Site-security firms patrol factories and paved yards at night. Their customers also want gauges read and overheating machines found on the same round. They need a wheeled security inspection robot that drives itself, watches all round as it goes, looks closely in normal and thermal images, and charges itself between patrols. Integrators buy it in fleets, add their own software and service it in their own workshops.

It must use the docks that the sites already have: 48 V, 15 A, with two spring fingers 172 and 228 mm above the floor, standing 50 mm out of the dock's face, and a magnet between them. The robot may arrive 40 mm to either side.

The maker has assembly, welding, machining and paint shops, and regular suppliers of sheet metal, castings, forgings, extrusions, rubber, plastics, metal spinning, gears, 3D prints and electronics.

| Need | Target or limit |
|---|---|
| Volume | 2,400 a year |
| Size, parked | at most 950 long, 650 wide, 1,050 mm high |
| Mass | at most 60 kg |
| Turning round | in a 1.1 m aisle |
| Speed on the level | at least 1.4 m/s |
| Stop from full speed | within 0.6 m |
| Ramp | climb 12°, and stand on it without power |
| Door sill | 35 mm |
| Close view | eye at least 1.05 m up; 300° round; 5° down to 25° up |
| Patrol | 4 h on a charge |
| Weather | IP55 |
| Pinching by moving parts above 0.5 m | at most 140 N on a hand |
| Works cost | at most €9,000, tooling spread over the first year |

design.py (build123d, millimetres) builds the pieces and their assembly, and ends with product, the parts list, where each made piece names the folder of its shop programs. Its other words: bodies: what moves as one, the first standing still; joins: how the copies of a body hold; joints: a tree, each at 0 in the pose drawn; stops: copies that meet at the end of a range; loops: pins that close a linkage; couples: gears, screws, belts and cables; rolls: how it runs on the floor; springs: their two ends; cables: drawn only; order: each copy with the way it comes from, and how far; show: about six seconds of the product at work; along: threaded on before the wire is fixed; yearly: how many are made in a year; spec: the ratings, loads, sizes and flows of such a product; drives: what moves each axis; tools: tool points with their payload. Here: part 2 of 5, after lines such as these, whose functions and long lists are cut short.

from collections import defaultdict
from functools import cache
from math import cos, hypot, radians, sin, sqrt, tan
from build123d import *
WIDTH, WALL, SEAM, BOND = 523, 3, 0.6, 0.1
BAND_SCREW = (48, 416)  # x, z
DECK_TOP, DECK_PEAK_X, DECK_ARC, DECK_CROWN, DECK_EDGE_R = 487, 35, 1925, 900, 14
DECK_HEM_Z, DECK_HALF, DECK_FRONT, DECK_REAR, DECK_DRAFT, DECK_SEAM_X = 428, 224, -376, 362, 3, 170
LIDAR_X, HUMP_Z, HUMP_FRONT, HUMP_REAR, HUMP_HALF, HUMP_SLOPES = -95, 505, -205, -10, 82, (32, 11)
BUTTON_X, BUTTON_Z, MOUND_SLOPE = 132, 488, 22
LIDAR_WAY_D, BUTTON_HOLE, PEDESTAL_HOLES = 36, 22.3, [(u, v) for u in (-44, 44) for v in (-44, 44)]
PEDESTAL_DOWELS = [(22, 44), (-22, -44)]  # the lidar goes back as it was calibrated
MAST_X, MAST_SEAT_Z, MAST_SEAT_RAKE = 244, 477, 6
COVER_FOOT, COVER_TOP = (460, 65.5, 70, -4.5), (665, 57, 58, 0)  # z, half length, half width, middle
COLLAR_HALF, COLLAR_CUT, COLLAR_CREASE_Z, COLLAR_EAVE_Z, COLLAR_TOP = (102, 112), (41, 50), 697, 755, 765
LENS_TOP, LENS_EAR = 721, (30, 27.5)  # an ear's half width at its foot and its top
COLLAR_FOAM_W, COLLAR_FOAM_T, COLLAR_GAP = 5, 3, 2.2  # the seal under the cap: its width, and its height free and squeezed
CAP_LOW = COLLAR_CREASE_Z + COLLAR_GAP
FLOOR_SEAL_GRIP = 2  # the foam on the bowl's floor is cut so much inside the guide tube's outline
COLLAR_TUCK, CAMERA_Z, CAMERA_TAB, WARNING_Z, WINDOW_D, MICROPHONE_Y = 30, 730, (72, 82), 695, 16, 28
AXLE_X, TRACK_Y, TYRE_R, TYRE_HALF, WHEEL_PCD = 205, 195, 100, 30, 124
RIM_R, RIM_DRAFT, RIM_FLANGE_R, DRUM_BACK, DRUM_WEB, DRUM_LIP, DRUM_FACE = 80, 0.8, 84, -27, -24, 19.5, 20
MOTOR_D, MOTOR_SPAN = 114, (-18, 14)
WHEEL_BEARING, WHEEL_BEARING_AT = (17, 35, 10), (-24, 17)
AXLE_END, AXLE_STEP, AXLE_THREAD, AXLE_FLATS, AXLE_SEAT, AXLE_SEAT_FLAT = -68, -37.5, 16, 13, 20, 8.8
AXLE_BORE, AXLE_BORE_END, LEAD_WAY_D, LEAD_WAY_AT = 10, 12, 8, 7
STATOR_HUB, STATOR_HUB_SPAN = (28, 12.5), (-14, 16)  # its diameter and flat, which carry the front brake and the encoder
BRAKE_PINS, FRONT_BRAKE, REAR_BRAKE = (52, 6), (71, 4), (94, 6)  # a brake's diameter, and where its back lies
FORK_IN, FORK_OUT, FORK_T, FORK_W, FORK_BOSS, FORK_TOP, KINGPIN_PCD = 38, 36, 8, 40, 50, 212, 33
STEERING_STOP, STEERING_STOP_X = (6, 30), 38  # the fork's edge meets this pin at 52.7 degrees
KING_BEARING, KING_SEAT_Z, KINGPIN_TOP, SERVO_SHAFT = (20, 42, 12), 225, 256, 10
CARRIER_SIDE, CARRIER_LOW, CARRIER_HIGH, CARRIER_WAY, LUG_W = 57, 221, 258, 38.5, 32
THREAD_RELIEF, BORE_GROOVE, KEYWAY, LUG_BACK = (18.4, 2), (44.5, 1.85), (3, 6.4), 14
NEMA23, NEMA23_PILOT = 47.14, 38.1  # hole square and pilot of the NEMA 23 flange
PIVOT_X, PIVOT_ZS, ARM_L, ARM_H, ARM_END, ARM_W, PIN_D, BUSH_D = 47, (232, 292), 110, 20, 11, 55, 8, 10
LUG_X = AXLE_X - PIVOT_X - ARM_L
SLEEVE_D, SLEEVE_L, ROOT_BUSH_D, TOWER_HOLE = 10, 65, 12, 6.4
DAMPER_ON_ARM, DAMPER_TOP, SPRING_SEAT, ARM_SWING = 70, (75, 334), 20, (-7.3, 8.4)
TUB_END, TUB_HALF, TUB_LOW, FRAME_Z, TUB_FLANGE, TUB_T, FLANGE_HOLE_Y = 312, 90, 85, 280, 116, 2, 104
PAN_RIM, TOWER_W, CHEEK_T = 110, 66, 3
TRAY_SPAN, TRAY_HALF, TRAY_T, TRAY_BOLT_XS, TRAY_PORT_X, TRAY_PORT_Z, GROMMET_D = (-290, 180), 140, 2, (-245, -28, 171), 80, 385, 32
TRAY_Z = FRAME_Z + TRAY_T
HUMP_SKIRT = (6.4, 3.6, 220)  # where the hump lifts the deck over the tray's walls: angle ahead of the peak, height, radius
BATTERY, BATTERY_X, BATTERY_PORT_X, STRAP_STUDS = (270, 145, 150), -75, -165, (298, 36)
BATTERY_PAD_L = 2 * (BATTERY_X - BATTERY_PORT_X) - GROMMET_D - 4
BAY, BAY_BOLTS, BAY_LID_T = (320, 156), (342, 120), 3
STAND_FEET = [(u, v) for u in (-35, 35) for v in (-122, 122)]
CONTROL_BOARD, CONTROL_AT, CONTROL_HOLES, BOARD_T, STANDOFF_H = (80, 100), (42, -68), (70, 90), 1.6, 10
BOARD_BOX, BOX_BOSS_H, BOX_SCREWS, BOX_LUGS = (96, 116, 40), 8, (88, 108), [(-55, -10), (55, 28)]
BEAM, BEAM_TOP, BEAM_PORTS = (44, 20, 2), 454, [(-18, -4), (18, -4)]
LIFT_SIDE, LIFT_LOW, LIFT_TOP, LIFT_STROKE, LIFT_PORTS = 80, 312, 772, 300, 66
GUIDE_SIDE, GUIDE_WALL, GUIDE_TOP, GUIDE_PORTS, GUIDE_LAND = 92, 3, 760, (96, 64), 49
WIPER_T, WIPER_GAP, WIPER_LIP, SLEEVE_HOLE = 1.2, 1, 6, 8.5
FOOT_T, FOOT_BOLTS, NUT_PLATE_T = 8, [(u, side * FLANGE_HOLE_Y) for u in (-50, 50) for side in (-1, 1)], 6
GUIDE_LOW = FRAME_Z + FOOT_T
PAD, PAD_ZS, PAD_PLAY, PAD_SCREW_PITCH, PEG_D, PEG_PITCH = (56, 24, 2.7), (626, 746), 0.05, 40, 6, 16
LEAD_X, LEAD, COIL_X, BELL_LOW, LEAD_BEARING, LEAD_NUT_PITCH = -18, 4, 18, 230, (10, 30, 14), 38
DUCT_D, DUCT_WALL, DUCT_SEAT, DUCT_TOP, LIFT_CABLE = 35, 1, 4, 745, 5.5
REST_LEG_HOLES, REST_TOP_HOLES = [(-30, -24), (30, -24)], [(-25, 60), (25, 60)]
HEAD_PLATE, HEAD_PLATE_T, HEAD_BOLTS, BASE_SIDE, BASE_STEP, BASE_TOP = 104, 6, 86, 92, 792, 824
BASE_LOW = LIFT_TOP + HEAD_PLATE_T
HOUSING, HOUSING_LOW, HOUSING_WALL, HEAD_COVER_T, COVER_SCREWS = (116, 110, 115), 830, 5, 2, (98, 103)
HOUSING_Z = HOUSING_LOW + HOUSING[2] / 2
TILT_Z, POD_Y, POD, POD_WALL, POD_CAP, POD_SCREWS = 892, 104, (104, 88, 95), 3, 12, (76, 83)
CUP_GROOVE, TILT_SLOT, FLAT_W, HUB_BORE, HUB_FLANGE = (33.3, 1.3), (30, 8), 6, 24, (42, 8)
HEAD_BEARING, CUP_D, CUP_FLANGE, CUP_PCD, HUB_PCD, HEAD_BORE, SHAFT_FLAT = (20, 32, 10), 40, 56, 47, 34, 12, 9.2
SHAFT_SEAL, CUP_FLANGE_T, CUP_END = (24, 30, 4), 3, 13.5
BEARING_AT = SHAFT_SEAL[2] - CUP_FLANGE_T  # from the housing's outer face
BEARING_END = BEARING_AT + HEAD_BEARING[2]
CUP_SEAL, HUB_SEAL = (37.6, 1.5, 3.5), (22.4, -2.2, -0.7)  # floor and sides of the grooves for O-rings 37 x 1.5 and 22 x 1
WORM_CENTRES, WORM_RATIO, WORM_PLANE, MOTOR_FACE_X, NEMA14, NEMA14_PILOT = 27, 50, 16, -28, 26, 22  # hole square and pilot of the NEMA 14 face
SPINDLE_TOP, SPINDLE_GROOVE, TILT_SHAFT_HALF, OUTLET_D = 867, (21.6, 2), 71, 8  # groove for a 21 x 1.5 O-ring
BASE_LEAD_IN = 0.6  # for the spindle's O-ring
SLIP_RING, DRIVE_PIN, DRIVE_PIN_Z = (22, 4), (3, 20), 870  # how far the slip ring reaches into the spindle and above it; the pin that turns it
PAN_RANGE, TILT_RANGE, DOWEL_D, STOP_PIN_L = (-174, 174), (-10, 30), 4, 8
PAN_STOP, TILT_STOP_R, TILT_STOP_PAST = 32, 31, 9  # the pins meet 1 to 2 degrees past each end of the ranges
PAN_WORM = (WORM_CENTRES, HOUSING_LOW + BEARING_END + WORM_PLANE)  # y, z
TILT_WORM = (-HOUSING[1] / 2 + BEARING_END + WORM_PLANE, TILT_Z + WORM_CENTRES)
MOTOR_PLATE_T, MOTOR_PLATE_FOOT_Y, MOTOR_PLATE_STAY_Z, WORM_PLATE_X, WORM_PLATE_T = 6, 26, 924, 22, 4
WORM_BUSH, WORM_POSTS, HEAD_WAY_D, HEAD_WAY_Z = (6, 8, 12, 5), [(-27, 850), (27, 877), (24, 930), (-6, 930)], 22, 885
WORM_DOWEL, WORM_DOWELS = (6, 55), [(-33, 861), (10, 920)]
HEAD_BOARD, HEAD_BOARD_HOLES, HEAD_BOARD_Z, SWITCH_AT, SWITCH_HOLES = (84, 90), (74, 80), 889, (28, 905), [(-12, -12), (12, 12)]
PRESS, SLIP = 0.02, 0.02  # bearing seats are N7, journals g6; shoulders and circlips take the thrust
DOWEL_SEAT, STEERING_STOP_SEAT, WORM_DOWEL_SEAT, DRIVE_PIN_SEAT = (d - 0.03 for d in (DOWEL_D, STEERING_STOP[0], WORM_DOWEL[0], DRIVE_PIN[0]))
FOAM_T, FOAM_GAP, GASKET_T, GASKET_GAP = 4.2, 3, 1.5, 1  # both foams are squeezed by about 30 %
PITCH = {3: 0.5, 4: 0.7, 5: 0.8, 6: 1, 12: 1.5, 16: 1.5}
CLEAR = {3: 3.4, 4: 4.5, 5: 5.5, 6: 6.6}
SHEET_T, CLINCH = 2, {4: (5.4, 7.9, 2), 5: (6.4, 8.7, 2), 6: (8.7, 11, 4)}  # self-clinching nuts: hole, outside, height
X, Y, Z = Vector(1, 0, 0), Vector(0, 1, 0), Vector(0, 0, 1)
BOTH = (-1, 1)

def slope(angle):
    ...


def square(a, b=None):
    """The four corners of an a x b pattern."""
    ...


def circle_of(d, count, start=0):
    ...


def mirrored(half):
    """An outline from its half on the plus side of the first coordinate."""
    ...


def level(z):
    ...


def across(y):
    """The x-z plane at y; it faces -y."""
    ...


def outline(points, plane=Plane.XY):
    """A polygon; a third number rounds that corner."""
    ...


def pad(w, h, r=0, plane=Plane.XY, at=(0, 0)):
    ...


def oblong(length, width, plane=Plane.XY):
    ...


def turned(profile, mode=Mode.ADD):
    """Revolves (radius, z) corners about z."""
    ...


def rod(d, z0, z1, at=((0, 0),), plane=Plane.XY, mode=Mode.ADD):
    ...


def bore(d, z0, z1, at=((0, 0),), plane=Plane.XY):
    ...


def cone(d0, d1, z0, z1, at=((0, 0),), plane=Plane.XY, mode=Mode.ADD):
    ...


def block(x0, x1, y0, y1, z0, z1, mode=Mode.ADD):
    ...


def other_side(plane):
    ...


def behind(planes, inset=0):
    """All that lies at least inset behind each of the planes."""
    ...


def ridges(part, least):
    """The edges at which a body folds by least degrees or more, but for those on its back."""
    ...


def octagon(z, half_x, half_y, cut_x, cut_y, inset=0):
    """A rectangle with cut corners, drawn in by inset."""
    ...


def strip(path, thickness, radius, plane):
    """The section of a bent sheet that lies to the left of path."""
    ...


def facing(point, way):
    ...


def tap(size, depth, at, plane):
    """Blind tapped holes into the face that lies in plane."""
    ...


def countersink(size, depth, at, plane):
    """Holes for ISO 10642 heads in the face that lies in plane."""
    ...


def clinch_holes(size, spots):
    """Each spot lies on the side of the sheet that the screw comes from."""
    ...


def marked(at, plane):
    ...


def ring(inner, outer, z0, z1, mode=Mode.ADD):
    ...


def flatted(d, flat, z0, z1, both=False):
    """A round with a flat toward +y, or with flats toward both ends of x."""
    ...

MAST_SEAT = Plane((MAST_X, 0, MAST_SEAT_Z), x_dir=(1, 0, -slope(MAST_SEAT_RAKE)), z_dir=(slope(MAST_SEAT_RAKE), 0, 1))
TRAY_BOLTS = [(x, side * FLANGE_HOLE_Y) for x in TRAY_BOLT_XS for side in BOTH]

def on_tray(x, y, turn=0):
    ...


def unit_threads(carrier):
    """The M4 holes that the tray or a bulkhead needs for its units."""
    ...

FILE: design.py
def under_deck(low, high, x0, x1, y):
    """A strip of side view that follows the deck's underside over the tray's walls, from low to high above it."""
    radius = DECK_ARC - DECK_CROWN + sqrt((DECK_CROWN - WALL) ** 2 - (TRAY_HALF - 1) ** 2)
    centre, (turn, swell, swell_r) = Pos(DECK_PEAK_X, DECK_TOP - DECK_ARC), HUMP_SKIRT
    with BuildSketch(across(y)) as sketch:
        for up, mode in ((high, Mode.ADD), (low, Mode.SUBTRACT)):
            with Locations(centre):
                Circle(radius + up, mode=mode)
            with Locations(centre * Rot(0, 0, turn) * Pos(0, radius + swell - swell_r)):
                Circle(swell_r + up, mode=mode)
        with Locations(((x0 + x1) / 2, FRAME_Z + 8)):
            Rectangle(x1 - x0, 300, align=(Align.CENTER, Align.MIN), mode=Mode.INTERSECT)
    return sketch.sketch


def tray_threads():
    return [*unit_threads(0), *[facing((LIDAR_X + u, v, TRAY_Z), Z) for u, v in STAND_FEET], *marked(BOX_LUGS, Plane(on_tray(*CONTROL_AT))),
            *[facing((BAND_SCREW[0], side * TRAY_HALF, BAND_SCREW[1]), Y * side) for side in BOTH]]


BEAM_SCREWS = [(BUTTON_X + u, BEAM_TOP + v) for u, v in BEAM_PORTS]


def make_electronics_tray():
    """Its walls stand between the wheels' spray and the electronics, and carry the deck; its ends are open for cooling."""
    x0, x1 = TRAY_SPAN
    with BuildPart() as tray:
        path = [(-TRAY_HALF, FRAME_Z + 10), (-TRAY_HALF, FRAME_Z), (TRAY_HALF, FRAME_Z), (TRAY_HALF, FRAME_Z + 10)]
        extrude(strip(path, TRAY_T, TRAY_T, Plane.YZ.offset(x0)), x1 - x0)
        for y in (TRAY_HALF, TRAY_T - TRAY_HALF):
            extrude(under_deck(-200, -6, x0, x1, y), TRAY_T)
        bore(GROMMET_D, -TRAY_HALF, TRAY_HALF, mirrored([(TRAY_PORT_X, TRAY_PORT_Z)]), Plane.XZ)
        bore(GROMMET_D, FRAME_Z, TRAY_Z, [(BATTERY_PORT_X, 0)])
        bore(CLEAR[5], FRAME_Z, TRAY_Z, TRAY_BOLTS)
        bore(CLEAR[4], -TRAY_HALF, TRAY_HALF, BEAM_SCREWS, Plane.XZ)
        clinch_holes(4, tray_threads())
    return tray.part


def beam_section():
    wide, deep, wall = BEAM
    half = [(wide / 2, 0, 1), (wide / 2, -deep, 0.5), (wide / 2 - wall, -deep, 0.5), (wide / 2 - wall, -8, 1), (wide / 2 - 8, -8, 2), (wide / 2 - 8, -wall, 1)]
    with BuildSketch(Plane.XZ) as section:
        add(outline(mirrored(half)))
        with Locations(BEAM_PORTS):
            Circle((4 - PITCH[4]) / 2, mode=Mode.SUBTRACT)
    return section.sketch


BEAM_HALF, BEAM_HOLE, BEAM_THREAD = TRAY_HALF - TRAY_T, 24, 12


def make_deck_beam():
    """A second nut on the stop button rests on it, so that a blow on the button goes into the tray's walls."""
    with BuildPart() as beam:
        extrude(beam_section(), BEAM_HALF, both=True)
        bore(BEAM_HOLE, -BEAM[2], 0)
        for side in BOTH:
            bore(4, side * (BEAM_HALF - BEAM_THREAD), side * BEAM_HALF, BEAM_PORTS, Plane.XZ)
    return beam.part


def make_deck_seal():
    with BuildPart() as seal:
        for top, width in ((-2, 8), (0.9, 3)):  # body and lip
            extrude(under_deck(-14, top, TRAY_SPAN[0], DECK_SEAM_X - 11, width / 2), width)
        extrude(under_deck(-20, -6, *TRAY_SPAN, TRAY_T / 2), TRAY_T, mode=Mode.SUBTRACT)
    return seal.part


LEG_THREADS = marked([(u, v) for u, v in PEDESTAL_HOLES if v > 0], level(HUMP_Z - WALL))


def make_lidar_leg():
    top = HUMP_Z - WALL
    with BuildPart() as leg:
        extrude(strip([(24, top - SHEET_T), (58, top - SHEET_T), (108, TRAY_Z), (132, TRAY_Z)], SHEET_T, SHEET_T, Plane.YZ), 54, both=True)
        clinch_holes(4, LEG_THREADS)
        bore(DOWEL_D + 0.1, top - SHEET_T, top, PEDESTAL_DOWELS[:1])
        bore(CLEAR[4], TRAY_Z, TRAY_Z + SHEET_T, STAND_FEET)
    return leg.part


def make_battery_lid():
    """With the robot on stands, it is lowered on a jack with its battery, whose plug follows on a loop. Its joint has no seal, so that the tub drains."""
    with BuildPart() as lid:
        extrude(pad(BAY_BOLTS[0] + 20, BAY[1] + 14, 8), BAY_LID_T)
        bore(CLEAR[6], 0, BAY_LID_T, square(*BAY_BOLTS))
        bore(4, 0, BAY_LID_T, square(*STRAP_STUDS))
    return lid.part


def make_battery_strap():
    half, wide, top = BATTERY[0] / 2 + 0.5, BATTERY[1] / 2 + 0.5, BATTERY[2] + FOAM_GAP
    with BuildPart() as strap:
        foot = STRAP_STUDS[0] / 2 + 8
        extrude(strip([(-foot, 0), (-half, 0), (-half, top), (half, top), (half, 0), (foot, 0)], SHEET_T, SHEET_T, Plane.XZ), 30, both=True)
        extrude(strip([(-wide, top - 24), (-wide, top), (wide, top), (wide, top - 24)], SHEET_T, SHEET_T, Plane.YZ), 25, both=True)
        bore(CLEAR[4], 0, SHEET_T, square(*STRAP_STUDS))
        bore(GROMMET_D, top, top + SHEET_T, [(BATTERY_PORT_X - BATTERY_X, 0)])
    return strap.part


def make_battery_pad():
    """It ends short of the strap's hole for the battery's plug."""
    with BuildPart() as cushion:
        extrude(pad(BATTERY_PAD_L, 56, 5), FOAM_T)
    return cushion.part


# ---- Wheels: z is the axle and points outward, y is up
WHEEL_SCREWS = circle_of(WHEEL_PCD, 6, 14)
WHEEL_SEAT, BARREL = WHEEL_BEARING[1] - PRESS, MOTOR_D + 0.06  # for the 6003 bearings; a bonding gap round the magnet ring


def drum_casting():
    with BuildPart() as drum:
        turned([(14.8, DRUM_BACK), (RIM_FLANGE_R, DRUM_BACK), (RIM_FLANGE_R - 0.1, DRUM_WEB, 0.8), (RIM_R, DRUM_WEB, 0.8),
                (RIM_R - RIM_DRAFT, DRUM_LIP), (RIM_R - RIM_DRAFT - 2, DRUM_LIP), (RIM_R - 2 * RIM_DRAFT - 2.3, DRUM_WEB, 1.5),
                (60.6, DRUM_WEB, 1.5), (59.4, DRUM_FACE + 0.5), (56.6, DRUM_FACE + 0.5), (55.6, DRUM_WEB, 1.5),
                (21.4, DRUM_WEB, 1), (20.8, -14), (17.1, -14), (16.6, -23.5), (15, -23.5)])
        cone(10.6, 8.4, -24.5, DRUM_FACE + 0.5, WHEEL_SCREWS)
        cone(5.8, 4.2, DRUM_BACK, 3, WHEEL_SCREWS, mode=Mode.SUBTRACT)
        cone(2.4, 3, DRUM_FACE - 11, DRUM_FACE + 0.5, WHEEL_SCREWS, mode=Mode.SUBTRACT)
        cone(6, 4.8, -24.5, -12.2, circle_of(*BRAKE_PINS))
    return drum.part


def make_wheel_drum():
    seat, barrel = WHEEL_SEAT / 2, BARREL / 2
    with BuildPart() as drum:
        add(drum_casting())
        turned([(0, WHEEL_BEARING_AT[0]), (seat, WHEEL_BEARING_AT[0]), (seat, -14.5), (seat + 0.5, -14), (0, -14)], Mode.SUBTRACT)
        turned([(50, MOTOR_SPAN[0]), (barrel, MOTOR_SPAN[0]), (barrel, DRUM_FACE - 0.5), (barrel + 0.5, DRUM_FACE), (70, DRUM_FACE), (70, 22), (50, 22)], Mode.SUBTRACT)
        tap(4, 11, WHEEL_SCREWS, level(DRUM_FACE))
    return drum.part


def cover_profile(stock):
    """The wheel cover's half section, as cast or as turned."""
    spigot, seat = MOTOR_D / 2, WHEEL_SEAT / 2
    face = [(0, 33), (18, 33, 2), (20, 29, 1), (46, 28.5, 3), (52, 23, 2), (69, 23, 1), (72, 26, 1), (76, 26, 1.5),
            (78, 23, 1), (RIM_FLANGE_R - 0.2, 23, 1), (RIM_FLANGE_R, DRUM_FACE)]
    hollow = [(54, 17), (53.6, 20, 0.8), (51, 20, 2), (45, 25.5, 2), (21.4, 26, 1), (20.8, 17)]
    if stock:
        return [*face, (RIM_FLANGE_R, DRUM_FACE - stock), (spigot + stock + 0.2, DRUM_FACE - stock, 0.8), (spigot + stock, 17), *hollow, (seat - 0.3, 17), (seat - 0.8, 27 - stock), (15, 27 - stock), (15, 27), (14.7, 30, 1), (0, 30)]
    return [*face, (spigot, DRUM_FACE), (spigot, 17.5), (spigot - 0.5, 17), *hollow, (seat + 0.5, 17), (seat, 17.5), (seat, 27), (15, 27), (14.7, 30, 1), (0, 30)]


def make_wheel_cover():
    with BuildPart() as cover:
        turned(cover_profile(0))
        bore(CLEAR[4], DRUM_FACE, 24, WHEEL_SCREWS)
    return cover.part


def make_tyre():
    """It is stretched onto the rim, and its foot is squeezed between the flanges of drum and cover."""
    foot, wall = RIM_R - 1.5, RIM_FLANGE_R + 0.5

    def section(less):
        return [(foot, DRUM_WEB), (wall, DRUM_WEB), (wall + 2, less - TYRE_HALF), (TYRE_R - less, less - TYRE_HALF, 12 - less),
                (TYRE_R - less, TYRE_HALF - less, 12 - less), (wall + 2, TYRE_HALF - less), (wall, DRUM_FACE + 1), (foot, DRUM_FACE + 1)]
    with BuildPart() as tyre:
        turned(section(0))
        with Locations(*[Rot(0, 0, k * 10 + 2.5 * side) * Pos(TYRE_R, 0, side * 18) * Rot(side * 25, 0, 0) for k in range(36) for side in BOTH]):
            Box(16, 3, 30, mode=Mode.SUBTRACT)
        turned(section(2.5))
    return tyre.part


def axle_profile():
    journal, seat, thread = (WHEEL_BEARING[0] - SLIP) / 2, AXLE_SEAT / 2 - 0.02, AXLE_THREAD / 2
    return [(thread - 1, AXLE_END), (thread, AXLE_END + 1), (thread, AXLE_STEP), (journal, AXLE_STEP), (journal, -14), (seat, -14),
            (seat, 16.5), (seat - 0.5, 17), (journal, 17), (journal, 26.5), (journal - 0.5, 27)]


def make_axle():
    """Its nut draws fork, washer, sleeve and the bearing's inner ring against the stator seat. The leads come out opposite the flat."""
    with BuildPart() as axle:
        turned([(0, AXLE_END), *axle_profile(), (0, 27)])
        bore(AXLE_BORE, AXLE_END, AXLE_BORE_END)
        cone(AXLE_BORE, 0.2, AXLE_BORE_END, AXLE_BORE_END + (AXLE_BORE / 2 - 0.1) * slope(20), mode=Mode.SUBTRACT)
        for side in BOTH:
            block(side * AXLE_FLATS / 2, side * 12, -12, 12, AXLE_END, AXLE_STEP, Mode.SUBTRACT)
        block(-12, 12, AXLE_SEAT_FLAT, 12, -15, 18, Mode.SUBTRACT)
        bore(LEAD_WAY_D, 0, AXLE_SEAT, [(0, LEAD_WAY_AT)], Plane.XZ)
    return axle.part


def make_wheel_stator():
    """Its hub takes the whole length of the axle's flat: 110 MPa at 25 N m. A window in the hub's middle lets the leads of motor, brake and encoder into the axle."""
    web, (inner, outer) = FRONT_BRAKE[1], STATOR_HUB_SPAN
    with BuildPart() as stator:
        turned([(0, web), (37, web), (37, -20), (48, -20), (48, -17), (52, -17), (52, 13), (37, 13), (37, web + 3), (17, web + 3), (17, 10), (0, 10)])
        add(flatted(*STATOR_HUB, inner + 2, outer))
        rod(22.8, inner, inner + 2)  # it stops on the bearing's inner ring
        add(flatted(AXLE_SEAT, AXLE_SEAT_FLAT, inner, outer), mode=Mode.SUBTRACT)
        block(-LEAD_WAY_D / 2, LEAD_WAY_D / 2, -34, 0, web, 10, Mode.SUBTRACT)
    return stator.part


def make_wheel_rotor():
    with BuildPart() as rotor:
        ring(105, MOTOR_D, *MOTOR_SPAN)
    return rotor.part


def make_brake_magnet(d, back, seat=(AXLE_SEAT, AXLE_SEAT_FLAT)):
    with BuildPart() as brake:
        turned([(0, -14), (11.4, -14), (11.4, -11.8), (d / 2, -11.8), (d / 2, back), (0, back)])
        add(flatted(*seat, -14, back), mode=Mode.SUBTRACT)
    return brake.part


def make_brake_disc(d):
    with BuildPart() as disc:
        ring(36, d - 6, -14, -12)
        bore(5.1, -14, -12, circle_of(*BRAKE_PINS))
    return disc.part


def make_encoder_reader():
    with BuildPart() as reader:
        rod(56, 10, 13.5)
        add(flatted(*STATOR_HUB, 10, 14), mode=Mode.SUBTRACT)
    return reader.part


def make_encoder_disc():
    with BuildPart() as disc:
        ring(44, MOTOR_D, MOTOR_SPAN[1], MOTOR_SPAN[1] + 1)
        ring(MOTOR_D - 6, MOTOR_D, MOTOR_SPAN[1], 16.8)
    return disc.part


# ---- Steering and suspension; the origin is on the floor under the kingpin
KINGPIN_SCREWS = circle_of(KINGPIN_PCD, 4, 45)
KING_SEAT, KING_SEAT_TOP = KING_BEARING[1] - PRESS, KING_SEAT_Z + 2 * KING_BEARING[2]  # for a pair of 7004 bearings
RELIEF_SPAN = [KING_SEAT_TOP + way * THREAD_RELIEF[1] / 2 for way in BOTH]


def make_fork():
    outer = -FORK_IN - FORK_T
    with BuildPart() as fork:
        extrude(strip([(FORK_OUT, FORK_TOP), (outer, FORK_TOP), (outer, TYRE_R - 22)], FORK_T, 10, Plane.YZ), FORK_W / 2, both=True)
        fillet(fork.edges().filter_by(Axis.Y).group_by(Axis.Z)[0], 16)
        fillet(fork.edges().filter_by(Axis.Z).group_by(Axis.Y)[-1], 4)
        rod(FORK_BOSS, FORK_TOP - FORK_T, FORK_TOP)
        add(Plane.XZ * Pos(0, TYRE_R) * flatted(AXLE_THREAD + 0.2, AXLE_FLATS / 2 + 0.1, FORK_IN, -outer, True), mode=Mode.SUBTRACT)
        bore(16.2, FORK_TOP - FORK_T, FORK_TOP)
        countersink(5, FORK_T, KINGPIN_SCREWS, -level(FORK_TOP - FORK_T))
    return fork.part


def kingpin_profile():
    journal = (KING_BEARING[0] - SLIP) / 2
    return [(7.5, FORK_TOP - 4), (8, FORK_TOP - 3.5), (8, FORK_TOP), (22, FORK_TOP), (22, FORK_TOP + 8), (12.5, FORK_TOP + 8), (12.5, KING_SEAT_Z),
            (journal, KING_SEAT_Z), (journal, KINGPIN_TOP - 0.7), (journal - 0.7, KINGPIN_TOP)]


def servo_shaft(z0, z1, play=0):
    """A 10 mm shaft with its DIN 6885 key."""
    with BuildPart() as shaft:
        rod(SERVO_SHAFT - play, z0, z1)
        block(0, KEYWAY[1] - 5 * play, (play - KEYWAY[0]) / 2, (KEYWAY[0] - play) / 2, z0, z1)
    return shaft.part


def make_kingpin():
    """A ring nut on its M20 x 1 end clamps the inner rings, which preloads the back-to-back pair."""
    with BuildPart() as pin:
        turned([(0, FORK_TOP - 4), *kingpin_profile(), (0, KINGPIN_TOP)])
        ring(THREAD_RELIEF[0], KING_BEARING[1], *RELIEF_SPAN, Mode.SUBTRACT)
        add(servo_shaft(FORK_TOP - 4, KINGPIN_TOP), mode=Mode.SUBTRACT)
        bore(5, FORK_TOP, FORK_TOP + 8, KINGPIN_SCREWS)
    return pin.part


def carrier_section():
    half, tip = CARRIER_SIDE / 2, LUG_X + ARM_END
    with BuildSketch() as section:
        side = [(tip, LUG_W / 2, 2), (half, LUG_W / 2, 2), (half, half, 5), (-half, half, 5)]
        add(outline([*side, *[(x, -y, r) for x, y, r in side[::-1]]]))
        Circle(CARRIER_WAY / 2, mode=Mode.SUBTRACT)
    return section.sketch


def make_carrier():
    seat, top = KING_SEAT / 2, PIVOT_ZS[1] + ARM_END
    with BuildPart() as carrier:
        extrude(level(CARRIER_LOW) * carrier_section(), top - CARRIER_LOW)
        block(-40, LUG_X - LUG_BACK, -40, 40, CARRIER_HIGH, top, Mode.SUBTRACT)
        turned([(0, CARRIER_LOW), (seat + 0.5, CARRIER_LOW), (seat, CARRIER_LOW + 0.5), (seat, KING_SEAT_TOP), (0, KING_SEAT_TOP)], Mode.SUBTRACT)
        bore(BORE_GROOVE[0], KING_SEAT_Z - BORE_GROOVE[1], KING_SEAT_Z)  # DIN 472 groove
        bore(BUSH_D, -20, 20, [(LUG_X, z) for z in PIVOT_ZS], Plane.XZ)
        tap(4, 10, square(NEMA23), level(CARRIER_HIGH))
        floor = CARRIER_LOW + STEERING_STOP[1] / 2
        bore(STEERING_STOP_SEAT, CARRIER_LOW, floor, [(STEERING_STOP_X, 0)])
        cone(STEERING_STOP[0] - 0.2, 0.2, floor, floor + 1.7, [(STEERING_STOP_X, 0)], mode=Mode.SUBTRACT)
    return carrier.part


ARM_ROOT_W = TOWER_W - 2 * CHEEK_T - 2.8
ARM_GAP = LUG_W + 2.4


def arm_section():
    side = [(-ARM_END, ARM_ROOT_W / 2, 1), (ARM_END, ARM_ROOT_W / 2, 1), (ARM_END + 6, ARM_W / 2, 1), (ARM_L + ARM_END, ARM_W / 2, 1), (ARM_L + ARM_END, ARM_GAP / 2, 1), (ARM_END, ARM_GAP / 2, 6)]
    return outline([*side, *[(x, -y, r) for x, y, r in side[::-1]]])


def make_suspension_arm():
    with BuildPart() as arm:
        extrude(arm_section(), ARM_H / 2, both=True)
        bore(ROOT_BUSH_D, -40, 40, plane=Plane.XZ)
        bore(PIN_D, -40, 40, [(DAMPER_ON_ARM, 0), (ARM_L, 0)], Plane.XZ)
    return arm.part


def damper_length(swing):
    return hypot(PIVOT_X + DAMPER_ON_ARM * cos(radians(swing)) - DAMPER_TOP[0], PIVOT_ZS[0] + DAMPER_ON_ARM * sin(radians(swing)) - DAMPER_TOP[1])


DAMPER_L, PISTON = damper_length(0), (-50, -45)


def make_damper_body():
    """The upper eye is at the origin; the piston's room ends the travel both ways."""
    with BuildPart() as body:
        turned([(0, 0), (7, 0), (7, -14), (16, 4 - SPRING_SEAT), (16, -SPRING_SEAT), (10, -SPRING_SEAT), (10, -62), (0, -62)])
        rod(16, 0.4 + CHEEK_T - TOWER_W / 2, TOWER_W / 2 - CHEEK_T - 0.4, plane=Plane.XZ)
        bore(SLEEVE_D + 0.04, -40, 40, plane=Plane.XZ)
        bore(15, *[z + DAMPER_L - damper_length(swing) for z, swing in zip(PISTON, ARM_SWING)])
        bore(8.06, -62, PISTON[0])
    return body.part


def make_damper_rod():
    seat = SPRING_SEAT - DAMPER_L
    with BuildPart() as plunger:
        turned([(0, -DAMPER_L), (7, -DAMPER_L), (7, seat - 6), (16, seat - 4), (16, seat), (10, seat), (10, seat + 4), (4, seat + 4), (4, PISTON[0]), (7.46, PISTON[0]), (7.46, PISTON[1]), (0, PISTON[1])])
        rod(16, 0.2 - ARM_GAP / 2, ARM_GAP / 2 - 0.2, [(0, -DAMPER_L)], Plane.XZ)
        bore(PIN_D + 0.04, -40, 40, [(0, -DAMPER_L)], Plane.XZ)
    return plunger.part


def make_damper_spring():
    length = DAMPER_L - 2 * SPRING_SEAT
    with BuildPart() as spring:
        with BuildLine():
            coil = Helix((length - 4) / 7, length - 4, 13, center=(0, 0, 2))
        with BuildSketch(Plane(coil @ 0, z_dir=coil % 0)):
            Circle(2)
        sweep(is_frenet=True)
    return spring.part


def geared_case(d, length):
    """A gearmotor on a NEMA 23 flange; its face is z = 0 and its shaft points down."""
    with BuildPart() as case:
        extrude(pad(CARRIER_SIDE, CARRIER_SIDE, 5), 4)
        turned([(0, 4), (d / 2, 4), (d / 2, length * 0.45), (d / 2 - 1, length * 0.45), (d / 2 - 1, length, 3), (0, length)])
        bore(CLEAR[4], 0, 4, square(NEMA23))
        bore(16.06, 0, 20)
        ring(14, NEMA23_PILOT, -1.6, 0)
    return case.part


SERVO_H, LIFT_MOTOR_H = 54, 112


def make_steering_servo():
    """A flat joint actuator: its reducer lies inside the outer-rotor motor, its driver in the back cover."""
    return geared_case(56, SERVO_H)


def make_servo_output():
    with BuildPart() as output:
        rod(16, 0.1, 19.9)
        add(servo_shaft(-24, 0.1, 0.04))
    return output.part


# ---- Mast and collar; the origin is on the floor under the mast
def cover_form(inset):
    def section(z):
        share = (z - COVER_FOOT[0]) / (COVER_TOP[0] - COVER_FOOT[0])
        half_x, half_y, middle = (a + (b - a) * share for a, b in zip(COVER_FOOT[1:], COVER_TOP[1:]))
        return Pos(middle, 0, 0) * octagon(z, half_x, half_y, 10, 10, inset)
    sill = MAST_SEAT_Z + 24
    panel = [Plane((0, 59.2, 645), z_dir=(0, -1, -slope(1))),  # the sunk panel runs out at its top
             Plane((0, 61, sill), z_dir=(-slope(MAST_SEAT_RAKE), -1, -1)), *[Plane((end * 36 - 4, 61, sill), z_dir=(end, -0.8, -0.012)) for end in BOTH]]
    with BuildPart() as form:
        loft([section(COVER_FOOT[0] - 10), section(COVER_TOP[0] + 10)], ruled=True)
        fillet(ridges(form.part, 30), 5 - inset)
        for planes in (panel, map(other_side, panel)):
            add(behind(planes, -inset), mode=Mode.SUBTRACT)
    return form.part


COVER_SEAT = Plane(MAST_SEAT.origin - X * MAST_X, MAST_SEAT.x_dir, MAST_SEAT.z_dir)
COVER_RIM = COVER_SEAT.offset(BOND + FOAM_GAP)
BOWL_POSTS, BOWL_POST_L = square(72, 136), 90
RESTS = [COVER_SEAT.offset(-WALL).location * Rot(0, 0, turn) for turn in (0, 180)]


def make_mast_cover():
    with BuildPart() as cover:
        add(cover_form(0))
        split(bisect_by=COVER_RIM)
        split(bisect_by=level(COVER_TOP[0]), keep=Keep.BOTTOM)
        add(cover_form(WALL), mode=Mode.SUBTRACT)
    return cover.part


def make_mast_gasket():
    with BuildPart() as gasket:
        extrude(octagon(0, *COVER_FOOT[1:3], 10, 10), FOAM_T)
        extrude(octagon(0, *COVER_FOOT[1:3], 10, 10, 5.5), FOAM_T, mode=Mode.SUBTRACT)
    return gasket.part


def collar_body(rows, wall):
    """The collar's octagon through rows of height and inset."""
    with BuildPart() as form:
        loft([octagon(z, *COLLAR_HALF, *COLLAR_CUT, inset) for z, inset in rows], ruled=True)
        if wall:
            fillet(form.edges(), wall / 2)
    return form.part


def bowl_form(wall):
    return collar_body([(COVER_TOP[0] + wall, COLLAR_TUCK + 0.43 * wall), (COLLAR_CREASE_Z + 0.4 * wall, wall), (735 + wall, wall - 0.7)], wall)


def cap_form(wall):
    return collar_body([(COLLAR_CREASE_Z - wall, wall), (COLLAR_EAVE_Z - wall / 2, wall + 1), (COLLAR_TOP - wall, 15 + wall / 3)], wall)

def lens_zone(side, low, high):
    """The part of the bowl that a warning lens takes, grown by low at its foot and by high at the crease."""
    def plan(z, by):
        return outline([(x, side * y) for x, y in mirrored([(75.5 - by, 52.5 - by), (130, 72 - by), (130, 130), (0, 130)])[:-1]
                        + [(by - 75.5, 52.5 - by), (by / 2 - 48.5, 85.5 - by), (48.5 - by / 2, 85.5 - by)]], level(z))
    with BuildPart() as zone:
        loft([plan(COVER_TOP[0] - 1, low), plan(COLLAR_CREASE_Z, high)], ruled=True)
    return zone.part


def lens_ears(side, grow):
    """The lens rises on the two slanted faces of its side."""
    lean = (LENS_EAR[0] - LENS_EAR[1]) / (LENS_TOP - COLLAR_CREASE_Z)
    half = [(LENS_EAR[0] + grow, COLLAR_CREASE_Z), (LENS_EAR[1] + grow * (1 - lean), LENS_TOP + grow, 4 + grow)]
    with BuildPart() as ears:
        for end in BOTH:
            middle = (end * (COLLAR_HALF[0] - COLLAR_CUT[0] / 2), side * (COLLAR_HALF[1] - COLLAR_CUT[1] / 2), 0)
            out = Vector(end * COLLAR_CUT[1], side * COLLAR_CUT[0], 0)
            extrude(outline(mirrored(half), Plane(middle, x_dir=Z.cross(out), z_dir=out)), 6, both=True)
    return ears.part


def make_collar_bowl():
    with BuildPart() as bowl:
        add(bowl_form(0))
        add(bowl_form(WALL), mode=Mode.SUBTRACT)
        split(bisect_by=level(COLLAR_CREASE_Z), keep=Keep.BOTTOM)
        for side in BOTH:
            add(lens_zone(side, 0, 0.4), mode=Mode.SUBTRACT)
        loft([pad(108 + more, 107 + more, 14, level(COVER_TOP[0] + up)) for up, more in ((0, 0), (WALL, 0.2))], mode=Mode.SUBTRACT)
        cone(10, 9.6, COVER_TOP[0] + WALL, GUIDE_TOP - BOWL_POST_L, BOWL_POSTS)
        cone(CLEAR[4], CLEAR[4] + 0.2, COVER_TOP[0], GUIDE_TOP - BOWL_POST_L, BOWL_POSTS, mode=Mode.SUBTRACT)
    return bowl.part


def make_warning_lens():
    with BuildPart() as lens:
        add(lens_zone(1, 0, -0.4))
        add(lens_ears(1, 0))
        add(bowl_form(0), mode=Mode.INTERSECT)
        add(bowl_form(WALL), mode=Mode.SUBTRACT)
    return lens.part


def make_collar_seal():
    """It is stuck all along the rim of bowl and lenses, over the four ears; the cap's screws squeeze it."""
    def wall(inset, top):
        return collar_body([(COLLAR_CREASE_Z, inset), (top, inset)], 0)
    top = LENS_TOP + 2 * COLLAR_FOAM_T
    with BuildPart() as seal:
        add(wall(0, COLLAR_CREASE_Z + COLLAR_FOAM_T))
        for grow, mode in ((COLLAR_FOAM_T, Mode.ADD), (0, Mode.SUBTRACT)):
            for side in BOTH:
                add(lens_ears(side, grow), mode=mode)
        add(wall(0.1, top), mode=Mode.INTERSECT)
        add(wall(COLLAR_FOAM_W + 0.1, top), mode=Mode.SUBTRACT)
    return seal.part


def make_floor_seal():
    """Stuck on the bowl's floor, it hugs the guide tube. The collar's leads are bedded in sealing putty in its notch."""
    with BuildSketch() as way:
        add(Face(guide_section().face().outer_wire()))
        offset(amount=-FLOOR_SEAL_GRIP)
    with BuildSketch() as section:
        add(octagon(0, 62, 61, 12, 12))
        add(way.sketch, mode=Mode.SUBTRACT)
        with Locations((-GUIDE_SIDE / 2, 0)):
            RectangleRounded(9, 26, 1.5, mode=Mode.SUBTRACT)
    with BuildPart() as seal:
        extrude(section.sketch, FOAM_T)
    return seal.part


def collar_cap_moulding():
    with BuildPart() as cap:
        add(cap_form(0))
        add(cap_form(WALL), mode=Mode.SUBTRACT)
        split(bisect_by=level(CAP_LOW))
        for side in BOTH:
            add(lens_ears(side, COLLAR_GAP), mode=Mode.SUBTRACT)
        loft([pad(LIFT_SIDE + more, LIFT_SIDE + more, 5, level(COLLAR_TOP - down)) for down, more in ((WALL, 3.2), (0, 3))], mode=Mode.SUBTRACT)
    return cap.part


def make_collar_cap():
    with BuildPart() as cap:
        add(collar_cap_moulding())
        bore(SLEEVE_HOLE, COLLAR_TOP - WALL, COLLAR_TOP, square(*GUIDE_PORTS))
        for plane in (Plane.YZ, Plane.XZ):
            bore(WINDOW_D, -120, 120, [(0, CAMERA_Z)], plane)
        bore(10, -120, 0, [(MICROPHONE_Y, CAMERA_Z)], Plane.YZ)
    return cap.part


CAMERA_SEATS = [Plane(way * reach + Z * CAMERA_Z, x_dir=Z, z_dir=way) for axis, reach in zip((X, Y), CAMERA_TAB) for way in (-axis, axis)]
CAMERA_LUGS = [(0, -18), (0, 18)]
CAMERA_THREADS = [spot for seat in CAMERA_SEATS for spot in marked(CAMERA_LUGS, seat)]


def make_collar_plate():
    top = GUIDE_TOP + SHEET_T
    with BuildPart() as plate:
        extrude(pad(124, 150, 10, level(GUIDE_TOP)), SHEET_T)
        for reach, low, plane in zip(CAMERA_TAB, (CAMERA_Z - 14, WARNING_Z - 7), (Plane.XZ, Plane.YZ)):
            extrude(strip([(reach, low), (reach, top), (-reach, top), (-reach, low)], SHEET_T, SHEET_T, plane), 26, both=True)
        extrude(pad(LIFT_SIDE + 4, LIFT_SIDE + 4, 5, level(GUIDE_TOP)), SHEET_T, mode=Mode.SUBTRACT)
        bore(CLEAR[5], GUIDE_TOP, top, square(*GUIDE_PORTS))
        bore(4, GUIDE_TOP, top, BOWL_POSTS)
        clinch_holes(4, CAMERA_THREADS)
    return plate.part


def wiper_frame(thickness, play, hole):
    with BuildPart() as frame:
        extrude(pad(114, 104, 8), thickness)
        extrude(pad(LIFT_SIDE + play, LIFT_SIDE + play, 4), thickness, mode=Mode.SUBTRACT)
        rod(12, 0, thickness, square(*GUIDE_PORTS))
        bore(hole, 0, thickness, square(*GUIDE_PORTS))
    return frame.part


def make_wiper():
    return wiper_frame(WIPER_T, -0.4, 8)


def make_wiper_retainer():
    """It stands back from the tube, so that the wiper's lip bends instead of being squeezed."""
    return wiper_frame(1.5, 2 * WIPER_LIP, CLEAR[5])


def guide_section():
    with BuildSketch() as section:
        RectangleRounded(GUIDE_SIDE, GUIDE_SIDE, 7)
        with Locations(square(GUIDE_PORTS[0] - 6, GUIDE_PORTS[1])):
            SlotOverall(16, 10)
        with Locations([(u, 0) for u, _ in REST_LEG_HOLES]):
            RectangleRounded(14, 2 * GUIDE_LAND, 1)
        RectangleRounded(GUIDE_SIDE - 2 * GUIDE_WALL, GUIDE_SIDE - 2 * GUIDE_WALL, 4, mode=Mode.SUBTRACT)
        with Locations(square(*GUIDE_PORTS)):
            Circle(2.1, mode=Mode.SUBTRACT)
    return section.sketch


def lift_section():
    with BuildSketch() as section:
        RectangleRounded(LIFT_SIDE, LIFT_SIDE, 4)
        Rectangle(LIFT_SIDE - 5, LIFT_SIDE - 5, mode=Mode.SUBTRACT)
        with Locations(square(LIFT_PORTS + 1)):
            RectangleRounded(11, 11, 3)
        with Locations(square(LIFT_PORTS)):
            Circle(2.1, mode=Mode.SUBTRACT)
    return section.sketch


def mast_tube(section, low, top, ports):
    extrude(level(low) * section, top - low)
    bore(5, low, low + 15, ports)
    bore(5, top - 15, top, ports)


LAND_T = GUIDE_LAND - GUIDE_SIDE / 2 + GUIDE_WALL
PAD_SEATS = [Plane(way * GUIDE_SIDE / 2 + Z * z, Z.cross(way), way) for z in PAD_ZS for way in (X, Y, -X, -Y)]
PAD_PEGS, PAD_SCREWS = ([(side * pitch / 2, 0) for side in BOTH] for pitch in (PEG_PITCH, PAD_SCREW_PITCH))
PAD_BACK = (LIFT_SIDE - GUIDE_SIDE) / 2 + PAD_PLAY + PAD[2]


def rest_threads():
    return [Plane(place * Plane((u, GUIDE_LAND, v), z_dir=Y).location) for place in RESTS for u, v in REST_LEG_HOLES]


def make_guide_tube():
    with BuildPart() as tube:
        mast_tube(guide_section(), GUIDE_LOW, GUIDE_TOP, square(*GUIDE_PORTS))
        for seat in PAD_SEATS:
            bore(PEG_D, -GUIDE_WALL, 0, PAD_PEGS, seat)
            bore(5, -GUIDE_WALL, 0, PAD_SCREWS, seat)
        for spot in rest_threads():
            bore(4, -LAND_T, 0, plane=spot)
    return tube.part


def make_lift_tube():
    with BuildPart() as tube:
        mast_tube(lift_section(), LIFT_LOW, LIFT_TOP, square(LIFT_PORTS))
    return tube.part


def make_guide_pad():
    """It lies on z = 0 with its pegs down, in the guide's wall. Two set screws bring it to 0.05 of the lift tube, and take up tolerance and wear."""
    wide, high, thick = PAD
    with BuildPart() as slider:
        loft([pad(wide, high, 3), pad(wide - 0.2, high - 2, 3, level(thick))])
        rod(PEG_D + 0.08, -GUIDE_WALL, 0, PAD_PEGS)
        cone(2.8, 2.6, -GUIDE_WALL, 0, PAD_PEGS, mode=Mode.SUBTRACT)
    return slider.part


def make_cable_duct():
    """It keeps the coiled cable from the lead screw and the nut plate, which never rise to its mouth."""
    with BuildPart() as duct:
        ring(DUCT_D - 2 * DUCT_WALL, DUCT_D, GUIDE_LOW - DUCT_SEAT, DUCT_TOP)
    return duct.part


def make_deck_rest():
    with BuildPart() as rest:
        extrude(strip([(67, 0), (GUIDE_LAND, 0), (GUIDE_LAND, -34)], SHEET_T, SHEET_T, Plane.YZ), 38, both=True)
        bore(CLEAR[4], -GUIDE_LAND - SHEET_T, -GUIDE_LAND, REST_LEG_HOLES, Plane.XZ)
        clinch_holes(4, marked(REST_TOP_HOLES, Plane.XY))
    return rest.part


BELL_SCREWS = [(LEAD_X + u, v) for u, v in square(NEMA23)]
LEAD_NUT_SCREWS = [(LEAD_X, side * LEAD_NUT_PITCH / 2) for side in BOTH]
FOOT_WAYS, BREATHER_AT, DUCT_GROOVE = [(COIL_X, 0), (-20, -70), (COIL_X, 70)], (28, -31), (DUCT_D + 0.1, 3)
BELL_R, BELL_PILOT, BELL_KEY_HOLES = 22, (NEMA23_PILOT + 0.1, 2), [(0, 243), (0, 258)]


def make_mast_foot():
    with BuildPart() as foot:
        extrude(pad(124, 2 * TUB_FLANGE + 4, 8), FOOT_T)
        bore(CLEAR[6], 0, FOOT_T, FOOT_BOLTS)
        bore(CLEAR[5], 0, FOOT_T, square(*GUIDE_PORTS))
        bore(25, 0, FOOT_T, [(LEAD_X, 0)])
        bore(16, 0, FOOT_T, FOOT_WAYS)  # M16 x 1.5 for the glands
        bore(12, 0, FOOT_T, [BREATHER_AT])  # M12 x 1.5 for the breather, which passes 1.9 litres a stroke
        with BuildSketch(level(FOOT_T)), Locations((COIL_X, 0)):
            Circle(DUCT_GROOVE[0] / 2)
            Circle(DUCT_GROOVE[0] / 2 - DUCT_GROOVE[1], mode=Mode.SUBTRACT)
        extrude(amount=-DUCT_SEAT, mode=Mode.SUBTRACT)
        bore(4, 0, FOOT_T, BELL_SCREWS)
    return foot.part


def make_nut_plate():
    with BuildPart() as plate:
        extrude(pad(LIFT_SIDE, LIFT_SIDE, 4), NUT_PLATE_T)
        bore(CLEAR[5], 0, NUT_PLATE_T, square(LIFT_PORTS))
        bore(24.6, 0, NUT_PLATE_T, [(LEAD_X, 0)])
        bore(DUCT_D + 2.5, 0, NUT_PLATE_T, [(COIL_X, 0)])
        bore(5, 0, NUT_PLATE_T, LEAD_NUT_SCREWS)
    return plate.part


def bell_section():
    with BuildSketch() as section:
        Circle(BELL_R)
        for turn in (45, -45):
            SlotOverall(NEMA23 * sqrt(2) + 10, 10, rotation=turn)
        fillet([v for v in section.vertices() if Vector(v).length < BELL_R + 1], 3)
        Circle(13.5, mode=Mode.SUBTRACT)
        with Locations(square(NEMA23)):
            Circle(CLEAR[4] / 2, mode=Mode.SUBTRACT)
    return section.sketch


def make_lift_bell():
    seat = (LEAD_BEARING[1] - PRESS) / 2
    with BuildPart() as bell:
        extrude(level(BELL_LOW) * bell_section(), FRAME_Z - BELL_LOW)
        turned([(0, FRAME_Z), (seat + 0.5, FRAME_Z), (seat, FRAME_Z - 0.5), (seat, FRAME_Z - LEAD_BEARING[2]), (0, FRAME_Z - LEAD_BEARING[2])], Mode.SUBTRACT)
        bore(BELL_PILOT[0], BELL_LOW, BELL_LOW + BELL_PILOT[1])
        bore(8, -BELL_R, 0, BELL_KEY_HOLES, Plane.XZ)  # a key reaches the coupling's screws
    return bell.part


COUPLING_Z, COUPLING_TOP = 250, FRAME_Z - LEAD_BEARING[2]


def make_lead_screw():
    """Two collars stop the nut."""
    low, high = LIFT_LOW - NUT_PLATE_T - 8, LIFT_LOW - NUT_PLATE_T + 24 + LIFT_STROKE
    with BuildPart() as screw:
        turned([(0, COUPLING_TOP), (5, COUPLING_TOP), (5, FRAME_Z), (8, FRAME_Z), (8, high), (0, high)])
        rod(21, low - 8, low)
        rod(21, high, high + 8)
        add(flatted(10, 4.5, COUPLING_Z + 1, COUPLING_TOP))
    return screw.part


def make_lead_nut():
    """The flange's upper face is z = 0."""
    with BuildPart() as nut:
        rod(48, -8, 0)
        block(-14, 14, -30, 30, -8, 0, Mode.INTERSECT)
        rod(24, 0, 24)
        bore(16.1, -8, 24)
        bore(CLEAR[5], -8, 0, [(0, v) for _, v in LEAD_NUT_SCREWS])
    return nut.part


def make_coupling():
    with BuildPart() as coupling:
        turned([(0, 236), (12, 236), (12, COUPLING_TOP - 1), (7.5, COUPLING_TOP - 1), (7.5, COUPLING_TOP), (0, COUPLING_TOP)])
        add(flatted(10, 4.5, 236, COUPLING_TOP), mode=Mode.SUBTRACT)
        block(-0.5, 0.5, -13, 0, 236, COUPLING_TOP, Mode.SUBTRACT)
    return coupling.part


def make_lift_motor():
    return geared_case(44, LIFT_MOTOR_H)


def make_lift_motor_output():
    with BuildPart() as output:
        rod(16, 0.1, 19.9)
        add(flatted(10, 4.5, BELL_LOW - COUPLING_Z, 0.1))
    return output.part


# ---- Head
HUB_SCREWS, CUP_SCREWS = circle_of(HUB_PCD, 4, 45), circle_of(CUP_PCD, 3, 90)
HUB_PILOT, HEAD_JOURNAL = HUB_BORE / 2 - 0.05, HEAD_BEARING[0] - SLIP
SIDE_OUTLET = facing((0, -HEAD_PLATE / 2, BASE_LOW + 6), -Y)  # for a cable when the head stands on a post; here it is plugged


def make_head_plate():
    with BuildPart() as plate:
        extrude(pad(HEAD_PLATE, HEAD_PLATE, 8), HEAD_PLATE_T)
        countersink(5, HEAD_PLATE_T, square(LIFT_PORTS), level(HEAD_PLATE_T))
        bore(6, 0, HEAD_PLATE_T, square(HEAD_BOLTS))
        bore(40, 0, HEAD_PLATE_T)
    return plate.part


def head_base_casting():
    half = BASE_SIDE / 2
    with BuildPart() as room:
        loft([pad(HEAD_PLATE - less, HEAD_PLATE - less, 5, level(z)) for z, less in ((BASE_LOW, 5), (BASE_STEP - WALL, 6.2))])
        fillet(room.edges().group_by(Axis.Z)[-1], 1)
        cone(15, 16.4, BASE_LOW, BASE_STEP - WALL, square(HEAD_BOLTS + 2), mode=Mode.SUBTRACT)
        loft([octagon(z, half, half, 17, 17, inset) for z, inset in ((BASE_STEP - WALL - 1, 2.8), (BASE_TOP - WALL, 3.8))])
        fillet(room.edges().group_by(Axis.Z)[-1], 1)
    with BuildPart() as base:
        loft([octagon(z, half, half, 17, 17, inset) for z, inset in ((BASE_STEP, 0), (BASE_TOP, 0.6))])
        fillet([e for e in base.edges() if e.center().Z > BASE_STEP + 1], 2)
        loft([pad(HEAD_PLATE - less, HEAD_PLATE - less, 8, level(z)) for z, less in ((BASE_LOW, 0), (BASE_STEP, 0.8))])
        fillet([e for e in base.edges().filter_by_position(Axis.Z, BASE_STEP - 0.1, BASE_STEP + 0.1) if max(map(abs, tuple(e.center())[:2])) < half + 1], 1)
        add(room.part, mode=Mode.SUBTRACT)
        cone(6, 5.4, BASE_LOW, BASE_STEP - 1.5, square(HEAD_BOLTS), mode=Mode.SUBTRACT)
    return base.part


def make_head_base():
    with BuildPart() as base:
        add(head_base_casting())
        bore(CLEAR[6], BASE_LOW, BASE_STEP, square(HEAD_BOLTS))
        bore(HUB_BORE, BASE_TOP - WALL, BASE_TOP)
        cone(HUB_BORE + 2 * BASE_LEAD_IN, HUB_BORE, 0, BASE_LEAD_IN, plane=level(BASE_TOP - WALL), mode=Mode.SUBTRACT)
        bore(OUTLET_D, -4, 0, plane=SIDE_OUTLET)
        bore(DOWEL_SEAT, BASE_TOP - WALL, BASE_TOP, [(PAN_STOP, PAN_STOP)])
        countersink(3, WALL, HUB_SCREWS, level(BASE_TOP))
    return base.part


def spindle_profile():
    under, shoulder, journal = BASE_TOP - WALL, HOUSING_LOW + BEARING_AT, HEAD_JOURNAL / 2
    return [(22, under - 6), (22, under), (HUB_PILOT, under), (HUB_PILOT, shoulder - 0.8), (HUB_PILOT - 0.4, shoulder), (journal, shoulder),
            (journal, SPINDLE_TOP - 0.7), (journal - 0.7, SPINDLE_TOP)]


SET_SCREW_AT = 7  # from the nose of a worm wheel
SPINDLE_SEAL_SPAN = [BASE_TOP - WALL / 2 + way * SPINDLE_GROOVE[1] / 2 for way in BOTH]
SPINDLE_FLAT_Z = HOUSING_LOW + BEARING_END + SET_SCREW_AT
TILT_FLAT_YS = (-HOUSING[1] / 2 + BEARING_END + SET_SCREW_AT, 4 - TILT_SHAFT_HALF, TILT_SHAFT_HALF - 4)


def make_pan_spindle():
    with BuildPart() as spindle:
        turned([(HEAD_BORE / 2, BASE_TOP - WALL - 6), *spindle_profile(), (HEAD_BORE / 2, SPINDLE_TOP)])
        ring(SPINDLE_GROOVE[0], HUB_BORE, *SPINDLE_SEAL_SPAN, Mode.SUBTRACT)
        bore(3, BASE_TOP - WALL - 6, BASE_TOP - WALL, HUB_SCREWS)
        block(SHAFT_FLAT, 11, -8, 8, SPINDLE_FLAT_Z - FLAT_W / 2, SPINDLE_FLAT_Z + FLAT_W / 2, Mode.SUBTRACT)
    return spindle.part


def make_slip_ring():
    """Its flange lies on the spindle's end, z = 0."""
    with BuildPart() as capsule:
        rod(HEAD_BORE - 0.05, -SLIP_RING[0], 0)
        chamfer(capsule.edges().group_by(Axis.Z)[0], 0.5)
        rod(16, 0, 1)
        bore(5.06, -2, 1)
        bore(7.06, 3 - SLIP_RING[0], -2)
    return capsule.part


def make_slip_ring_rotor():
    with BuildPart() as rotor:
        turned([(0, 3.1 - SLIP_RING[0]), (3.5, 3.1 - SLIP_RING[0]), (3.5, -2.1), (2.5, -2.1), (2.5, 1.3), (10, 1.3), (10, SLIP_RING[1]), (0, SLIP_RING[1])])
        block(5, 11, -DRIVE_PIN[0] / 2 - 0.2, DRIVE_PIN[0] / 2 + 0.2, 1, SLIP_RING[1], Mode.SUBTRACT)
    return rotor.part


def make_tilt_shaft():
    """Its axis is z, which becomes the robot's y."""
    with BuildPart() as shaft:
        rod(HEAD_JOURNAL, -TILT_SHAFT_HALF, TILT_SHAFT_HALF)
        chamfer(shaft.edges().filter_by(GeomType.CIRCLE), 0.5)
        bore(HEAD_BORE, -TILT_SHAFT_HALF, TILT_SHAFT_HALF)
        for y in TILT_FLAT_YS:
            block(SHAFT_FLAT, 11, -8, 8, y - FLAT_W / 2, y + FLAT_W / 2, Mode.SUBTRACT)
        extrude(oblong(*TILT_SLOT, Plane((0, 0, 0), x_dir=Z, z_dir=X)), 12, both=True, mode=Mode.SUBTRACT)
    return shaft.part


def cup_profiles():
    """Outside and inside of the bearing cup; its flange bears on z = 0. The shaft seal lies on the weather side of the bearing's shoulder."""
    seat, body, seal, face = (HEAD_BEARING[1] - PRESS) / 2, CUP_D / 2 - 0.02, SHAFT_SEAL[1] / 2, -CUP_FLANGE_T
    return ([(CUP_FLANGE / 2, face), (CUP_FLANGE / 2, 0), (body, 0), (body, CUP_END - 0.5), (body - 0.5, CUP_END)],
            [(seat + 0.3, CUP_END), (seat, CUP_END - 0.3), (seat, BEARING_AT), (seal, BEARING_AT), (seal, face + 0.4), (seal + 0.4, face)])


def make_bearing_cup():
    with BuildPart() as cup:
        turned([p for profile in cup_profiles() for p in profile])
        bore(CUP_GROOVE[0], BEARING_END, BEARING_END + CUP_GROOVE[1])  # groove for a JV 32 ring
        ring(CUP_SEAL[0], CUP_D, *CUP_SEAL[1:], Mode.SUBTRACT)
        countersink(3, CUP_FLANGE_T, [(x, -y) for x, y in CUP_SCREWS], -level(-CUP_FLANGE_T))
    return cup.part


def case_section(width, height, wall, screws):
    """An extruded case with filled corners for its cover screws."""
    with BuildSketch(Plane.YZ) as section:
        RectangleRounded(width, height, 8)
        add(octagon(0, width / 2 - wall, height / 2 - wall, *[width - screws[0] - 2 * wall + 5.5] * 2), mode=Mode.SUBTRACT)
    return section.sketch


def case_gasket(width, height, screws):
    with BuildPart() as gasket:
        extrude(pad(width - 0.6, height - 0.6, 7.7), GASKET_T)
        extrude(octagon(0, width / 2 - 5, height / 2 - 5, 12, 12), GASKET_T, mode=Mode.SUBTRACT)
        bore(6.2, 0, GASKET_T, square(*screws))
    return gasket.part


def make_head_gasket():
    return case_gasket(*HOUSING[1:], COVER_SCREWS)


def make_pod_gasket():
    return case_gasket(*POD[1:], POD_SCREWS)


CUP_SEATS = [level(HOUSING_LOW), *[Plane((0, side * HOUSING[1] / 2, TILT_Z), x_dir=X * side, z_dir=-Y * side) for side in BOTH]]
TILT_STOP_TURNS = [radians(end + way * TILT_STOP_PAST) for end, way in zip(TILT_RANGE, BOTH)]
HOUSING_STOPS = [[facing((-PAN_STOP, -PAN_STOP, HOUSING_LOW), -Z)],
                 *[[facing((-TILT_STOP_R * sin(turn), side * HOUSING[1] / 2, TILT_Z - TILT_STOP_R * cos(turn)), Y * side) for turn in TILT_STOP_TURNS] for side in BOTH]]
MOTOR_PLATE_X, MOTOR_PLATE_BACK = MOTOR_FACE_X + MOTOR_PLATE_T / 2, MOTOR_FACE_X + MOTOR_PLATE_T
WORM_DATUM = (HOUSING_WALL - HOUSING[1] / 2, HOUSING_LOW + HOUSING_WALL)  # y of the left wall and z of the floor, inside
MOTOR_PLATE_FEET = [facing((MOTOR_PLATE_X, side * MOTOR_PLATE_FOOT_Y, HOUSING_LOW), -Z) for side in BOTH]
MOTOR_PLATE_STAY = facing((MOTOR_PLATE_X, -HOUSING[1] / 2, MOTOR_PLATE_STAY_Z), -Y)


def make_head_housing():
    with BuildPart() as housing:
        extrude(Pos(0, 0, HOUSING_Z) * case_section(*HOUSING[1:], HOUSING_WALL, COVER_SCREWS), HOUSING[0] / 2, both=True)
        for end in BOTH:
            tap(3, 8, square(*COVER_SCREWS), Plane((end * HOUSING[0] / 2, 0, HOUSING_Z), x_dir=Y, z_dir=X * end))
        for seat in CUP_SEATS:
            bore(CUP_D, 0, HOUSING_WALL, plane=seat)
            cone(CUP_D + 1, CUP_D, 0, 0.5, plane=seat, mode=Mode.SUBTRACT)
            bore(3, 0, HOUSING_WALL, CUP_SCREWS, seat)
        for spot in (*MOTOR_PLATE_FEET, MOTOR_PLATE_STAY):
            countersink(3, HOUSING_WALL, [(0, 0)], spot)
        for spot in sum(HOUSING_STOPS, []):
            bore(DOWEL_SEAT, -HOUSING_WALL, 0, plane=spot)
    return housing.part


def make_head_cover():
    with BuildPart() as cover:
        extrude(pad(*HOUSING[1:], 8), HEAD_COVER_T)
        bore(CLEAR[3], 0, HEAD_COVER_T, square(*COVER_SCREWS))
    return cover.part


STEPPER_SCREWS = [(y + u, z + v) for y, z in (PAN_WORM, TILT_WORM) for u, v in square(NEMA14)]
SWITCH_SCREWS = [(SWITCH_AT[0] + u, SWITCH_AT[1] + v) for u, v in SWITCH_HOLES]
HEAD_BOARD_POSTS = [(u, HEAD_BOARD_Z + v) for u, v in square(*HEAD_BOARD_HOLES)]
WORM_POST_L, WORM_DOWEL_HOLE, STANDOFF_HOLE = WORM_PLATE_X - MOTOR_PLATE_BACK, WORM_DOWEL[0] + SLIP, 4.2


def motor_plate_blank(stock):
    """With stock on the two edges that lie on the housing's floor and wall."""
    wall, floor = WORM_DATUM
    rim = [(stock - 41, -stock), (41 - stock, -stock), (47, 6), (47, 96), (41, 102), (wall + 6, 102), (wall - stock, 96 - stock), (wall - stock, 9 + stock)]
    with BuildPart() as blank:
        extrude(outline([(y, floor + up) for y, up in rim], Plane.YZ.offset(MOTOR_FACE_X)), MOTOR_PLATE_T)
        bore(HEAD_WAY_D, MOTOR_FACE_X, MOTOR_PLATE_BACK, [(0, HEAD_WAY_Z)], Plane.YZ)
        bore(NEMA14_PILOT - 2 * stock, MOTOR_FACE_X, MOTOR_PLATE_BACK, [PAN_WORM, TILT_WORM], Plane.YZ)
    return blank.part


def make_motor_plate():
    """It is screwed to the housing's floor and wall. The motors' pilots here, and the cups' seats there, are bored from those two faces,
    which holds the worms' centres to 0.06."""
    with BuildPart() as plate:
        add(motor_plate_blank(0))
        cone(NEMA14_PILOT + 1, NEMA14_PILOT, MOTOR_FACE_X, MOTOR_FACE_X + 0.5, [PAN_WORM, TILT_WORM], Plane.YZ, Mode.SUBTRACT)
        for d, at in ((WORM_DOWEL_SEAT, WORM_DOWELS), (CLEAR[3], STEPPER_SCREWS), (3, WORM_POSTS + SWITCH_SCREWS)):
            bore(d, MOTOR_FACE_X, MOTOR_PLATE_BACK, at, Plane.YZ)
        for spot in (*MOTOR_PLATE_FEET, MOTOR_PLATE_STAY):
            tap(3, 6, [(0, 0)], spot.offset(-HOUSING_WALL))
    return plate.part
